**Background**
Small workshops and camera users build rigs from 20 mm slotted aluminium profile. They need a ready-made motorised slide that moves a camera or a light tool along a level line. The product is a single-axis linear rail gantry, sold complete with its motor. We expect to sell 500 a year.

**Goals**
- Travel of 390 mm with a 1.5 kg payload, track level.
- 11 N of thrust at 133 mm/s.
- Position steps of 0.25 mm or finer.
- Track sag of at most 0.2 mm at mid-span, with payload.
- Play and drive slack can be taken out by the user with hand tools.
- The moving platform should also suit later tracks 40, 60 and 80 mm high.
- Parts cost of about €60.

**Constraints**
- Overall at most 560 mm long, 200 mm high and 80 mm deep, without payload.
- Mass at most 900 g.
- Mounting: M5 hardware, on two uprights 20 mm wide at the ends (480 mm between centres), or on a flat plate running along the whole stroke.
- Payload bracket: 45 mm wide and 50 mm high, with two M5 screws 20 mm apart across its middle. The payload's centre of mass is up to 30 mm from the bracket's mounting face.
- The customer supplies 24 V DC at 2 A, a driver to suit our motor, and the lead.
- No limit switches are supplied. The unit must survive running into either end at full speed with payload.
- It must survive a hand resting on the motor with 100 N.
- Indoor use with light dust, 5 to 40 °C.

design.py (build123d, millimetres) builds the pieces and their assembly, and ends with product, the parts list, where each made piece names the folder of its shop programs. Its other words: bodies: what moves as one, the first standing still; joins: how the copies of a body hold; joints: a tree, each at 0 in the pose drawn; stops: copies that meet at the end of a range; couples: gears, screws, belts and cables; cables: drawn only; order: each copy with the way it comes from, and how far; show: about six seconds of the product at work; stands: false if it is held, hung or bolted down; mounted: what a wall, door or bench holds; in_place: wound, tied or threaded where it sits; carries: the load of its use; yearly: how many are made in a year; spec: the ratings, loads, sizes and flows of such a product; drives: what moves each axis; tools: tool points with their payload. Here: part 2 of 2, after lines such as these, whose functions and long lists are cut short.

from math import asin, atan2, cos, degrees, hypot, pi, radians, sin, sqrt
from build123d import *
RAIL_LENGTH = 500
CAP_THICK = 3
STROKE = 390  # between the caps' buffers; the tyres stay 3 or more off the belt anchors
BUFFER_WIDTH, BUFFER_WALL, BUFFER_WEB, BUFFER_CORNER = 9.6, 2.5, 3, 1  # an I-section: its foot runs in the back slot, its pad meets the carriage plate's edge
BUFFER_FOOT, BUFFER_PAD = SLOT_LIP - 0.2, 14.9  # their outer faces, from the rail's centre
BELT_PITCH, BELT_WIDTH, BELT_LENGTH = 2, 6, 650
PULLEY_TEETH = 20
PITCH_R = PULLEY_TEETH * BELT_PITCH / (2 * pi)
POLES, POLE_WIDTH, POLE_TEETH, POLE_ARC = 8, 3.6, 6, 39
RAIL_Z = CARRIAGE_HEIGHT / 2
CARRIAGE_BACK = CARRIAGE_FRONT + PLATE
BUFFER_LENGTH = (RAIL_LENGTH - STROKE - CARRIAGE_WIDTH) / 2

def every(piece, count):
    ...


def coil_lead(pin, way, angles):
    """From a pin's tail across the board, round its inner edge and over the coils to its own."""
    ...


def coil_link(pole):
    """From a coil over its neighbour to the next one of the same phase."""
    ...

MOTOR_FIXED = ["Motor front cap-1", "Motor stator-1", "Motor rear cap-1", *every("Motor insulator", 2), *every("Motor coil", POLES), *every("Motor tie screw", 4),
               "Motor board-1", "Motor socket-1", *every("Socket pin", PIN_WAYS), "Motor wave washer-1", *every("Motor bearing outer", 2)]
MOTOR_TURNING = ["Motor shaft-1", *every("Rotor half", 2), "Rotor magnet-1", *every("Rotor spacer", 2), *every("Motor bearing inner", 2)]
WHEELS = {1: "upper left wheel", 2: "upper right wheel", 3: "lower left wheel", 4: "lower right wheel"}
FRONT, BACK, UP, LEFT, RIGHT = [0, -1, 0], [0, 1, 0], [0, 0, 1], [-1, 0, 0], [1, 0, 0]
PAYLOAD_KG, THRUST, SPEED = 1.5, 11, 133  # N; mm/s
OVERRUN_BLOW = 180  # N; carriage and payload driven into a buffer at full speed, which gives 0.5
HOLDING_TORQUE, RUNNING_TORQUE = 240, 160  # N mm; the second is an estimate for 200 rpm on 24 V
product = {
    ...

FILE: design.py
    "couples": [
        # The belt is open and clamped at both ends, not a closed loop on two wheels, and the rotor drives the travel: one turn draws 20 teeth, 40 mm, through the bight
        {"follows": "rotor", "drive": "travel", "ratio": 360 / (PULLEY_TEETH * BELT_PITCH), "between": ["Pulley-1", "Belt run-1"], "belt": "Belt bight-1"},
        *[{"follows": wheel, "drive": "travel", "between": [f"Tyre-{n}", "Rail-1"], "friction": True} for n, wheel in WHEELS.items()],
    ],
    "drives": [{"joint": "travel", "by": ["Motor stator-1", "Motor shaft-1"], "rated": THRUST, "peak": int(HOLDING_TORQUE / PITCH_R), "speed": SPEED, "brake": False}],
    "tools": [{"on": "Carriage plate-1", "at": [0, CARRIAGE_BACK, RAIL_Z], "payload_kg": PAYLOAD_KG}],
    # Supply: 24 V, 2 A from the user's power unit, through the user's bipolar chopper driver set to 1.25 A a phase; both stand apart, with the fuse and the stop button that cuts the driver's supply.
    # Motor: the user's four-core lead plugs into the keyed six-way socket (2 A a pin). Phase A lies on pins 3 and 6, phase B on pins 1 and 4, each four coils in series, 2.5 ohms.
    # The lead is tied to a spare hole of the carriage plate and hangs in a loop for the stroke.
    # There is no brake, encoder, sensor or fan. The wires below are the four coil ends and the six links between the coils.
    "cables": [coil_lead(1, 1, [130]), coil_lead(3, -1, [83]), coil_lead(4, -1, [70, 50]), coil_lead(6, -1, [45, 5]), *[coil_link(pole) for pole in range(2, POLES)]],
    "order": [
        {"put": ["Rail-1"]},
        *[{"group": wheel, "steps": [
            {"put": [f"Tyre-{n}"]},
            {"put": [f"Wheel bearing outer-{2 * n - 1}", f"Wheel bearing inner-{2 * n - 1}"], "from": BACK, "travel": 15},
            {"put": [f"Inner shim-{n}"], "from": FRONT, "travel": 15},
            {"put": [f"Wheel bearing outer-{2 * n}", f"Wheel bearing inner-{2 * n}"], "from": FRONT, "travel": 15},
        ]} for n, wheel in WHEELS.items()],
        {"group": "carriage", "steps": [
            {"put": ["Carriage plate-1"]},
            {"put": every("Axle screw", 4), "from": BACK, "travel": 40},  # the plate is then laid on its back, so that the bench holds the heads
            {"put": [*every("Spacer", 2), *every("Eccentric", 2)], "from": FRONT, "travel": 40},
            {"put": every("Outer shim", 4), "from": FRONT, "travel": 30},
            *[{"put": [f"@{wheel}"], "from": FRONT, "travel": 30} for wheel in WHEELS.values()],
            {"put": every("Axle nut", 4), "from": FRONT, "travel": 20},  # 2 N m, with thread locker, as the screws end in the nuts' crowns
            {"put": ["Motor plate-1"], "from": BACK, "travel": 20},
            {"put": every("Plate screw", 2), "from": FRONT, "travel": 40},
            {"put": every("Plate nut", 2), "from": BACK, "travel": 20},  # snug, with the motor plate let down in its slots
            {"put": MOTOR_FIXED + MOTOR_TURNING, "from": BACK, "travel": 40},
            {"put": every("Motor screw", 4), "from": FRONT, "travel": 40},  # 0.5 N m; these, the set screws and the anchor screws go in with thread locker
            {"put": ["Pulley-1"], "from": FRONT, "travel": 30},
            {"put": ["Pulley set screw-1"], "from": RIGHT, "travel": 15},
            {"put": ["Pulley set screw-2"], "from": UP, "travel": 15},
        ]},
        {"put": ["@carriage"], "from": RIGHT, "travel": 310},  # it rolls on with the eccentrics open, and they are set after
        {"put": ["Belt run-1"], "in_place": "threaded"},  # under both upper wheels; its ends are folded under, flush with the rail's
        {"put": ["Belt bight-1"], "in_place": "threaded"},  # drawn up between the wheels and laid over the pulley, still slack
        {"put": ["T-nut-1"], "from": LEFT, "travel": 20},
        {"put": ["T-nut-2"], "from": RIGHT, "travel": 20},
        {"put": ["Anchor screw-1", "Anchor set screw-1"], "from": UP, "travel": 15},  # three quarters of a turn on from where the belt lies solid
        # The belt is tensioned now, and again in service: in mid-stroke the motor is lifted with 19 N (its own 3 N and both strands), and the plate screws are drawn up to 2 N m
        {"put": ["End cap-1"], "from": LEFT, "travel": 20},
        {"put": ["End cap-2"], "from": RIGHT, "travel": 20},
        {"put": ["End cap screw-1"], "from": LEFT, "travel": 15},
        {"put": ["End cap screw-2"], "from": RIGHT, "travel": 15},
    ],
    "show": [{"move": {"travel": 190}, "seconds": 1.6}, {"move": {"travel": -190}, "seconds": 3}, {"move": {"travel": 0}, "seconds": 1.6}],
    "carries": [{"on": ["Carriage plate-1"], "newtons": round(9.81 * PAYLOAD_KG, 1)}],
    "stands": False,
    "mounted": ["Rail-1"],
    "spec": {
        "grams": 750,
        "size": [RAIL_LENGTH + 2 * CAP_THICK, None, 173],
        "volts": 24,
        "mates": [["Motor plate-1", "NEMA 17"]],
        "work": [{"drive": "rotor", "by": "motor", "out": "travel", "travel": STROKE, "newtons": THRUST, "rated": RUNNING_TORQUE}],
        "loads": [{"joint": "travel", "newtons": int(HOLDING_TORQUE / PITCH_R)}, {"on": "Motor rear cap-1", "newtons": 100, "way": [0, 0, -1]},  # stalled at a stop; a hand on the motor
                  {"on": "End cap-2", "newtons": OVERRUN_BLOW, "way": RIGHT, "at": [RAIL_LENGTH / 2 - BUFFER_LENGTH, BUFFER_PAD - BUFFER_WALL / 2, RAIL_Z]}],
    },
}
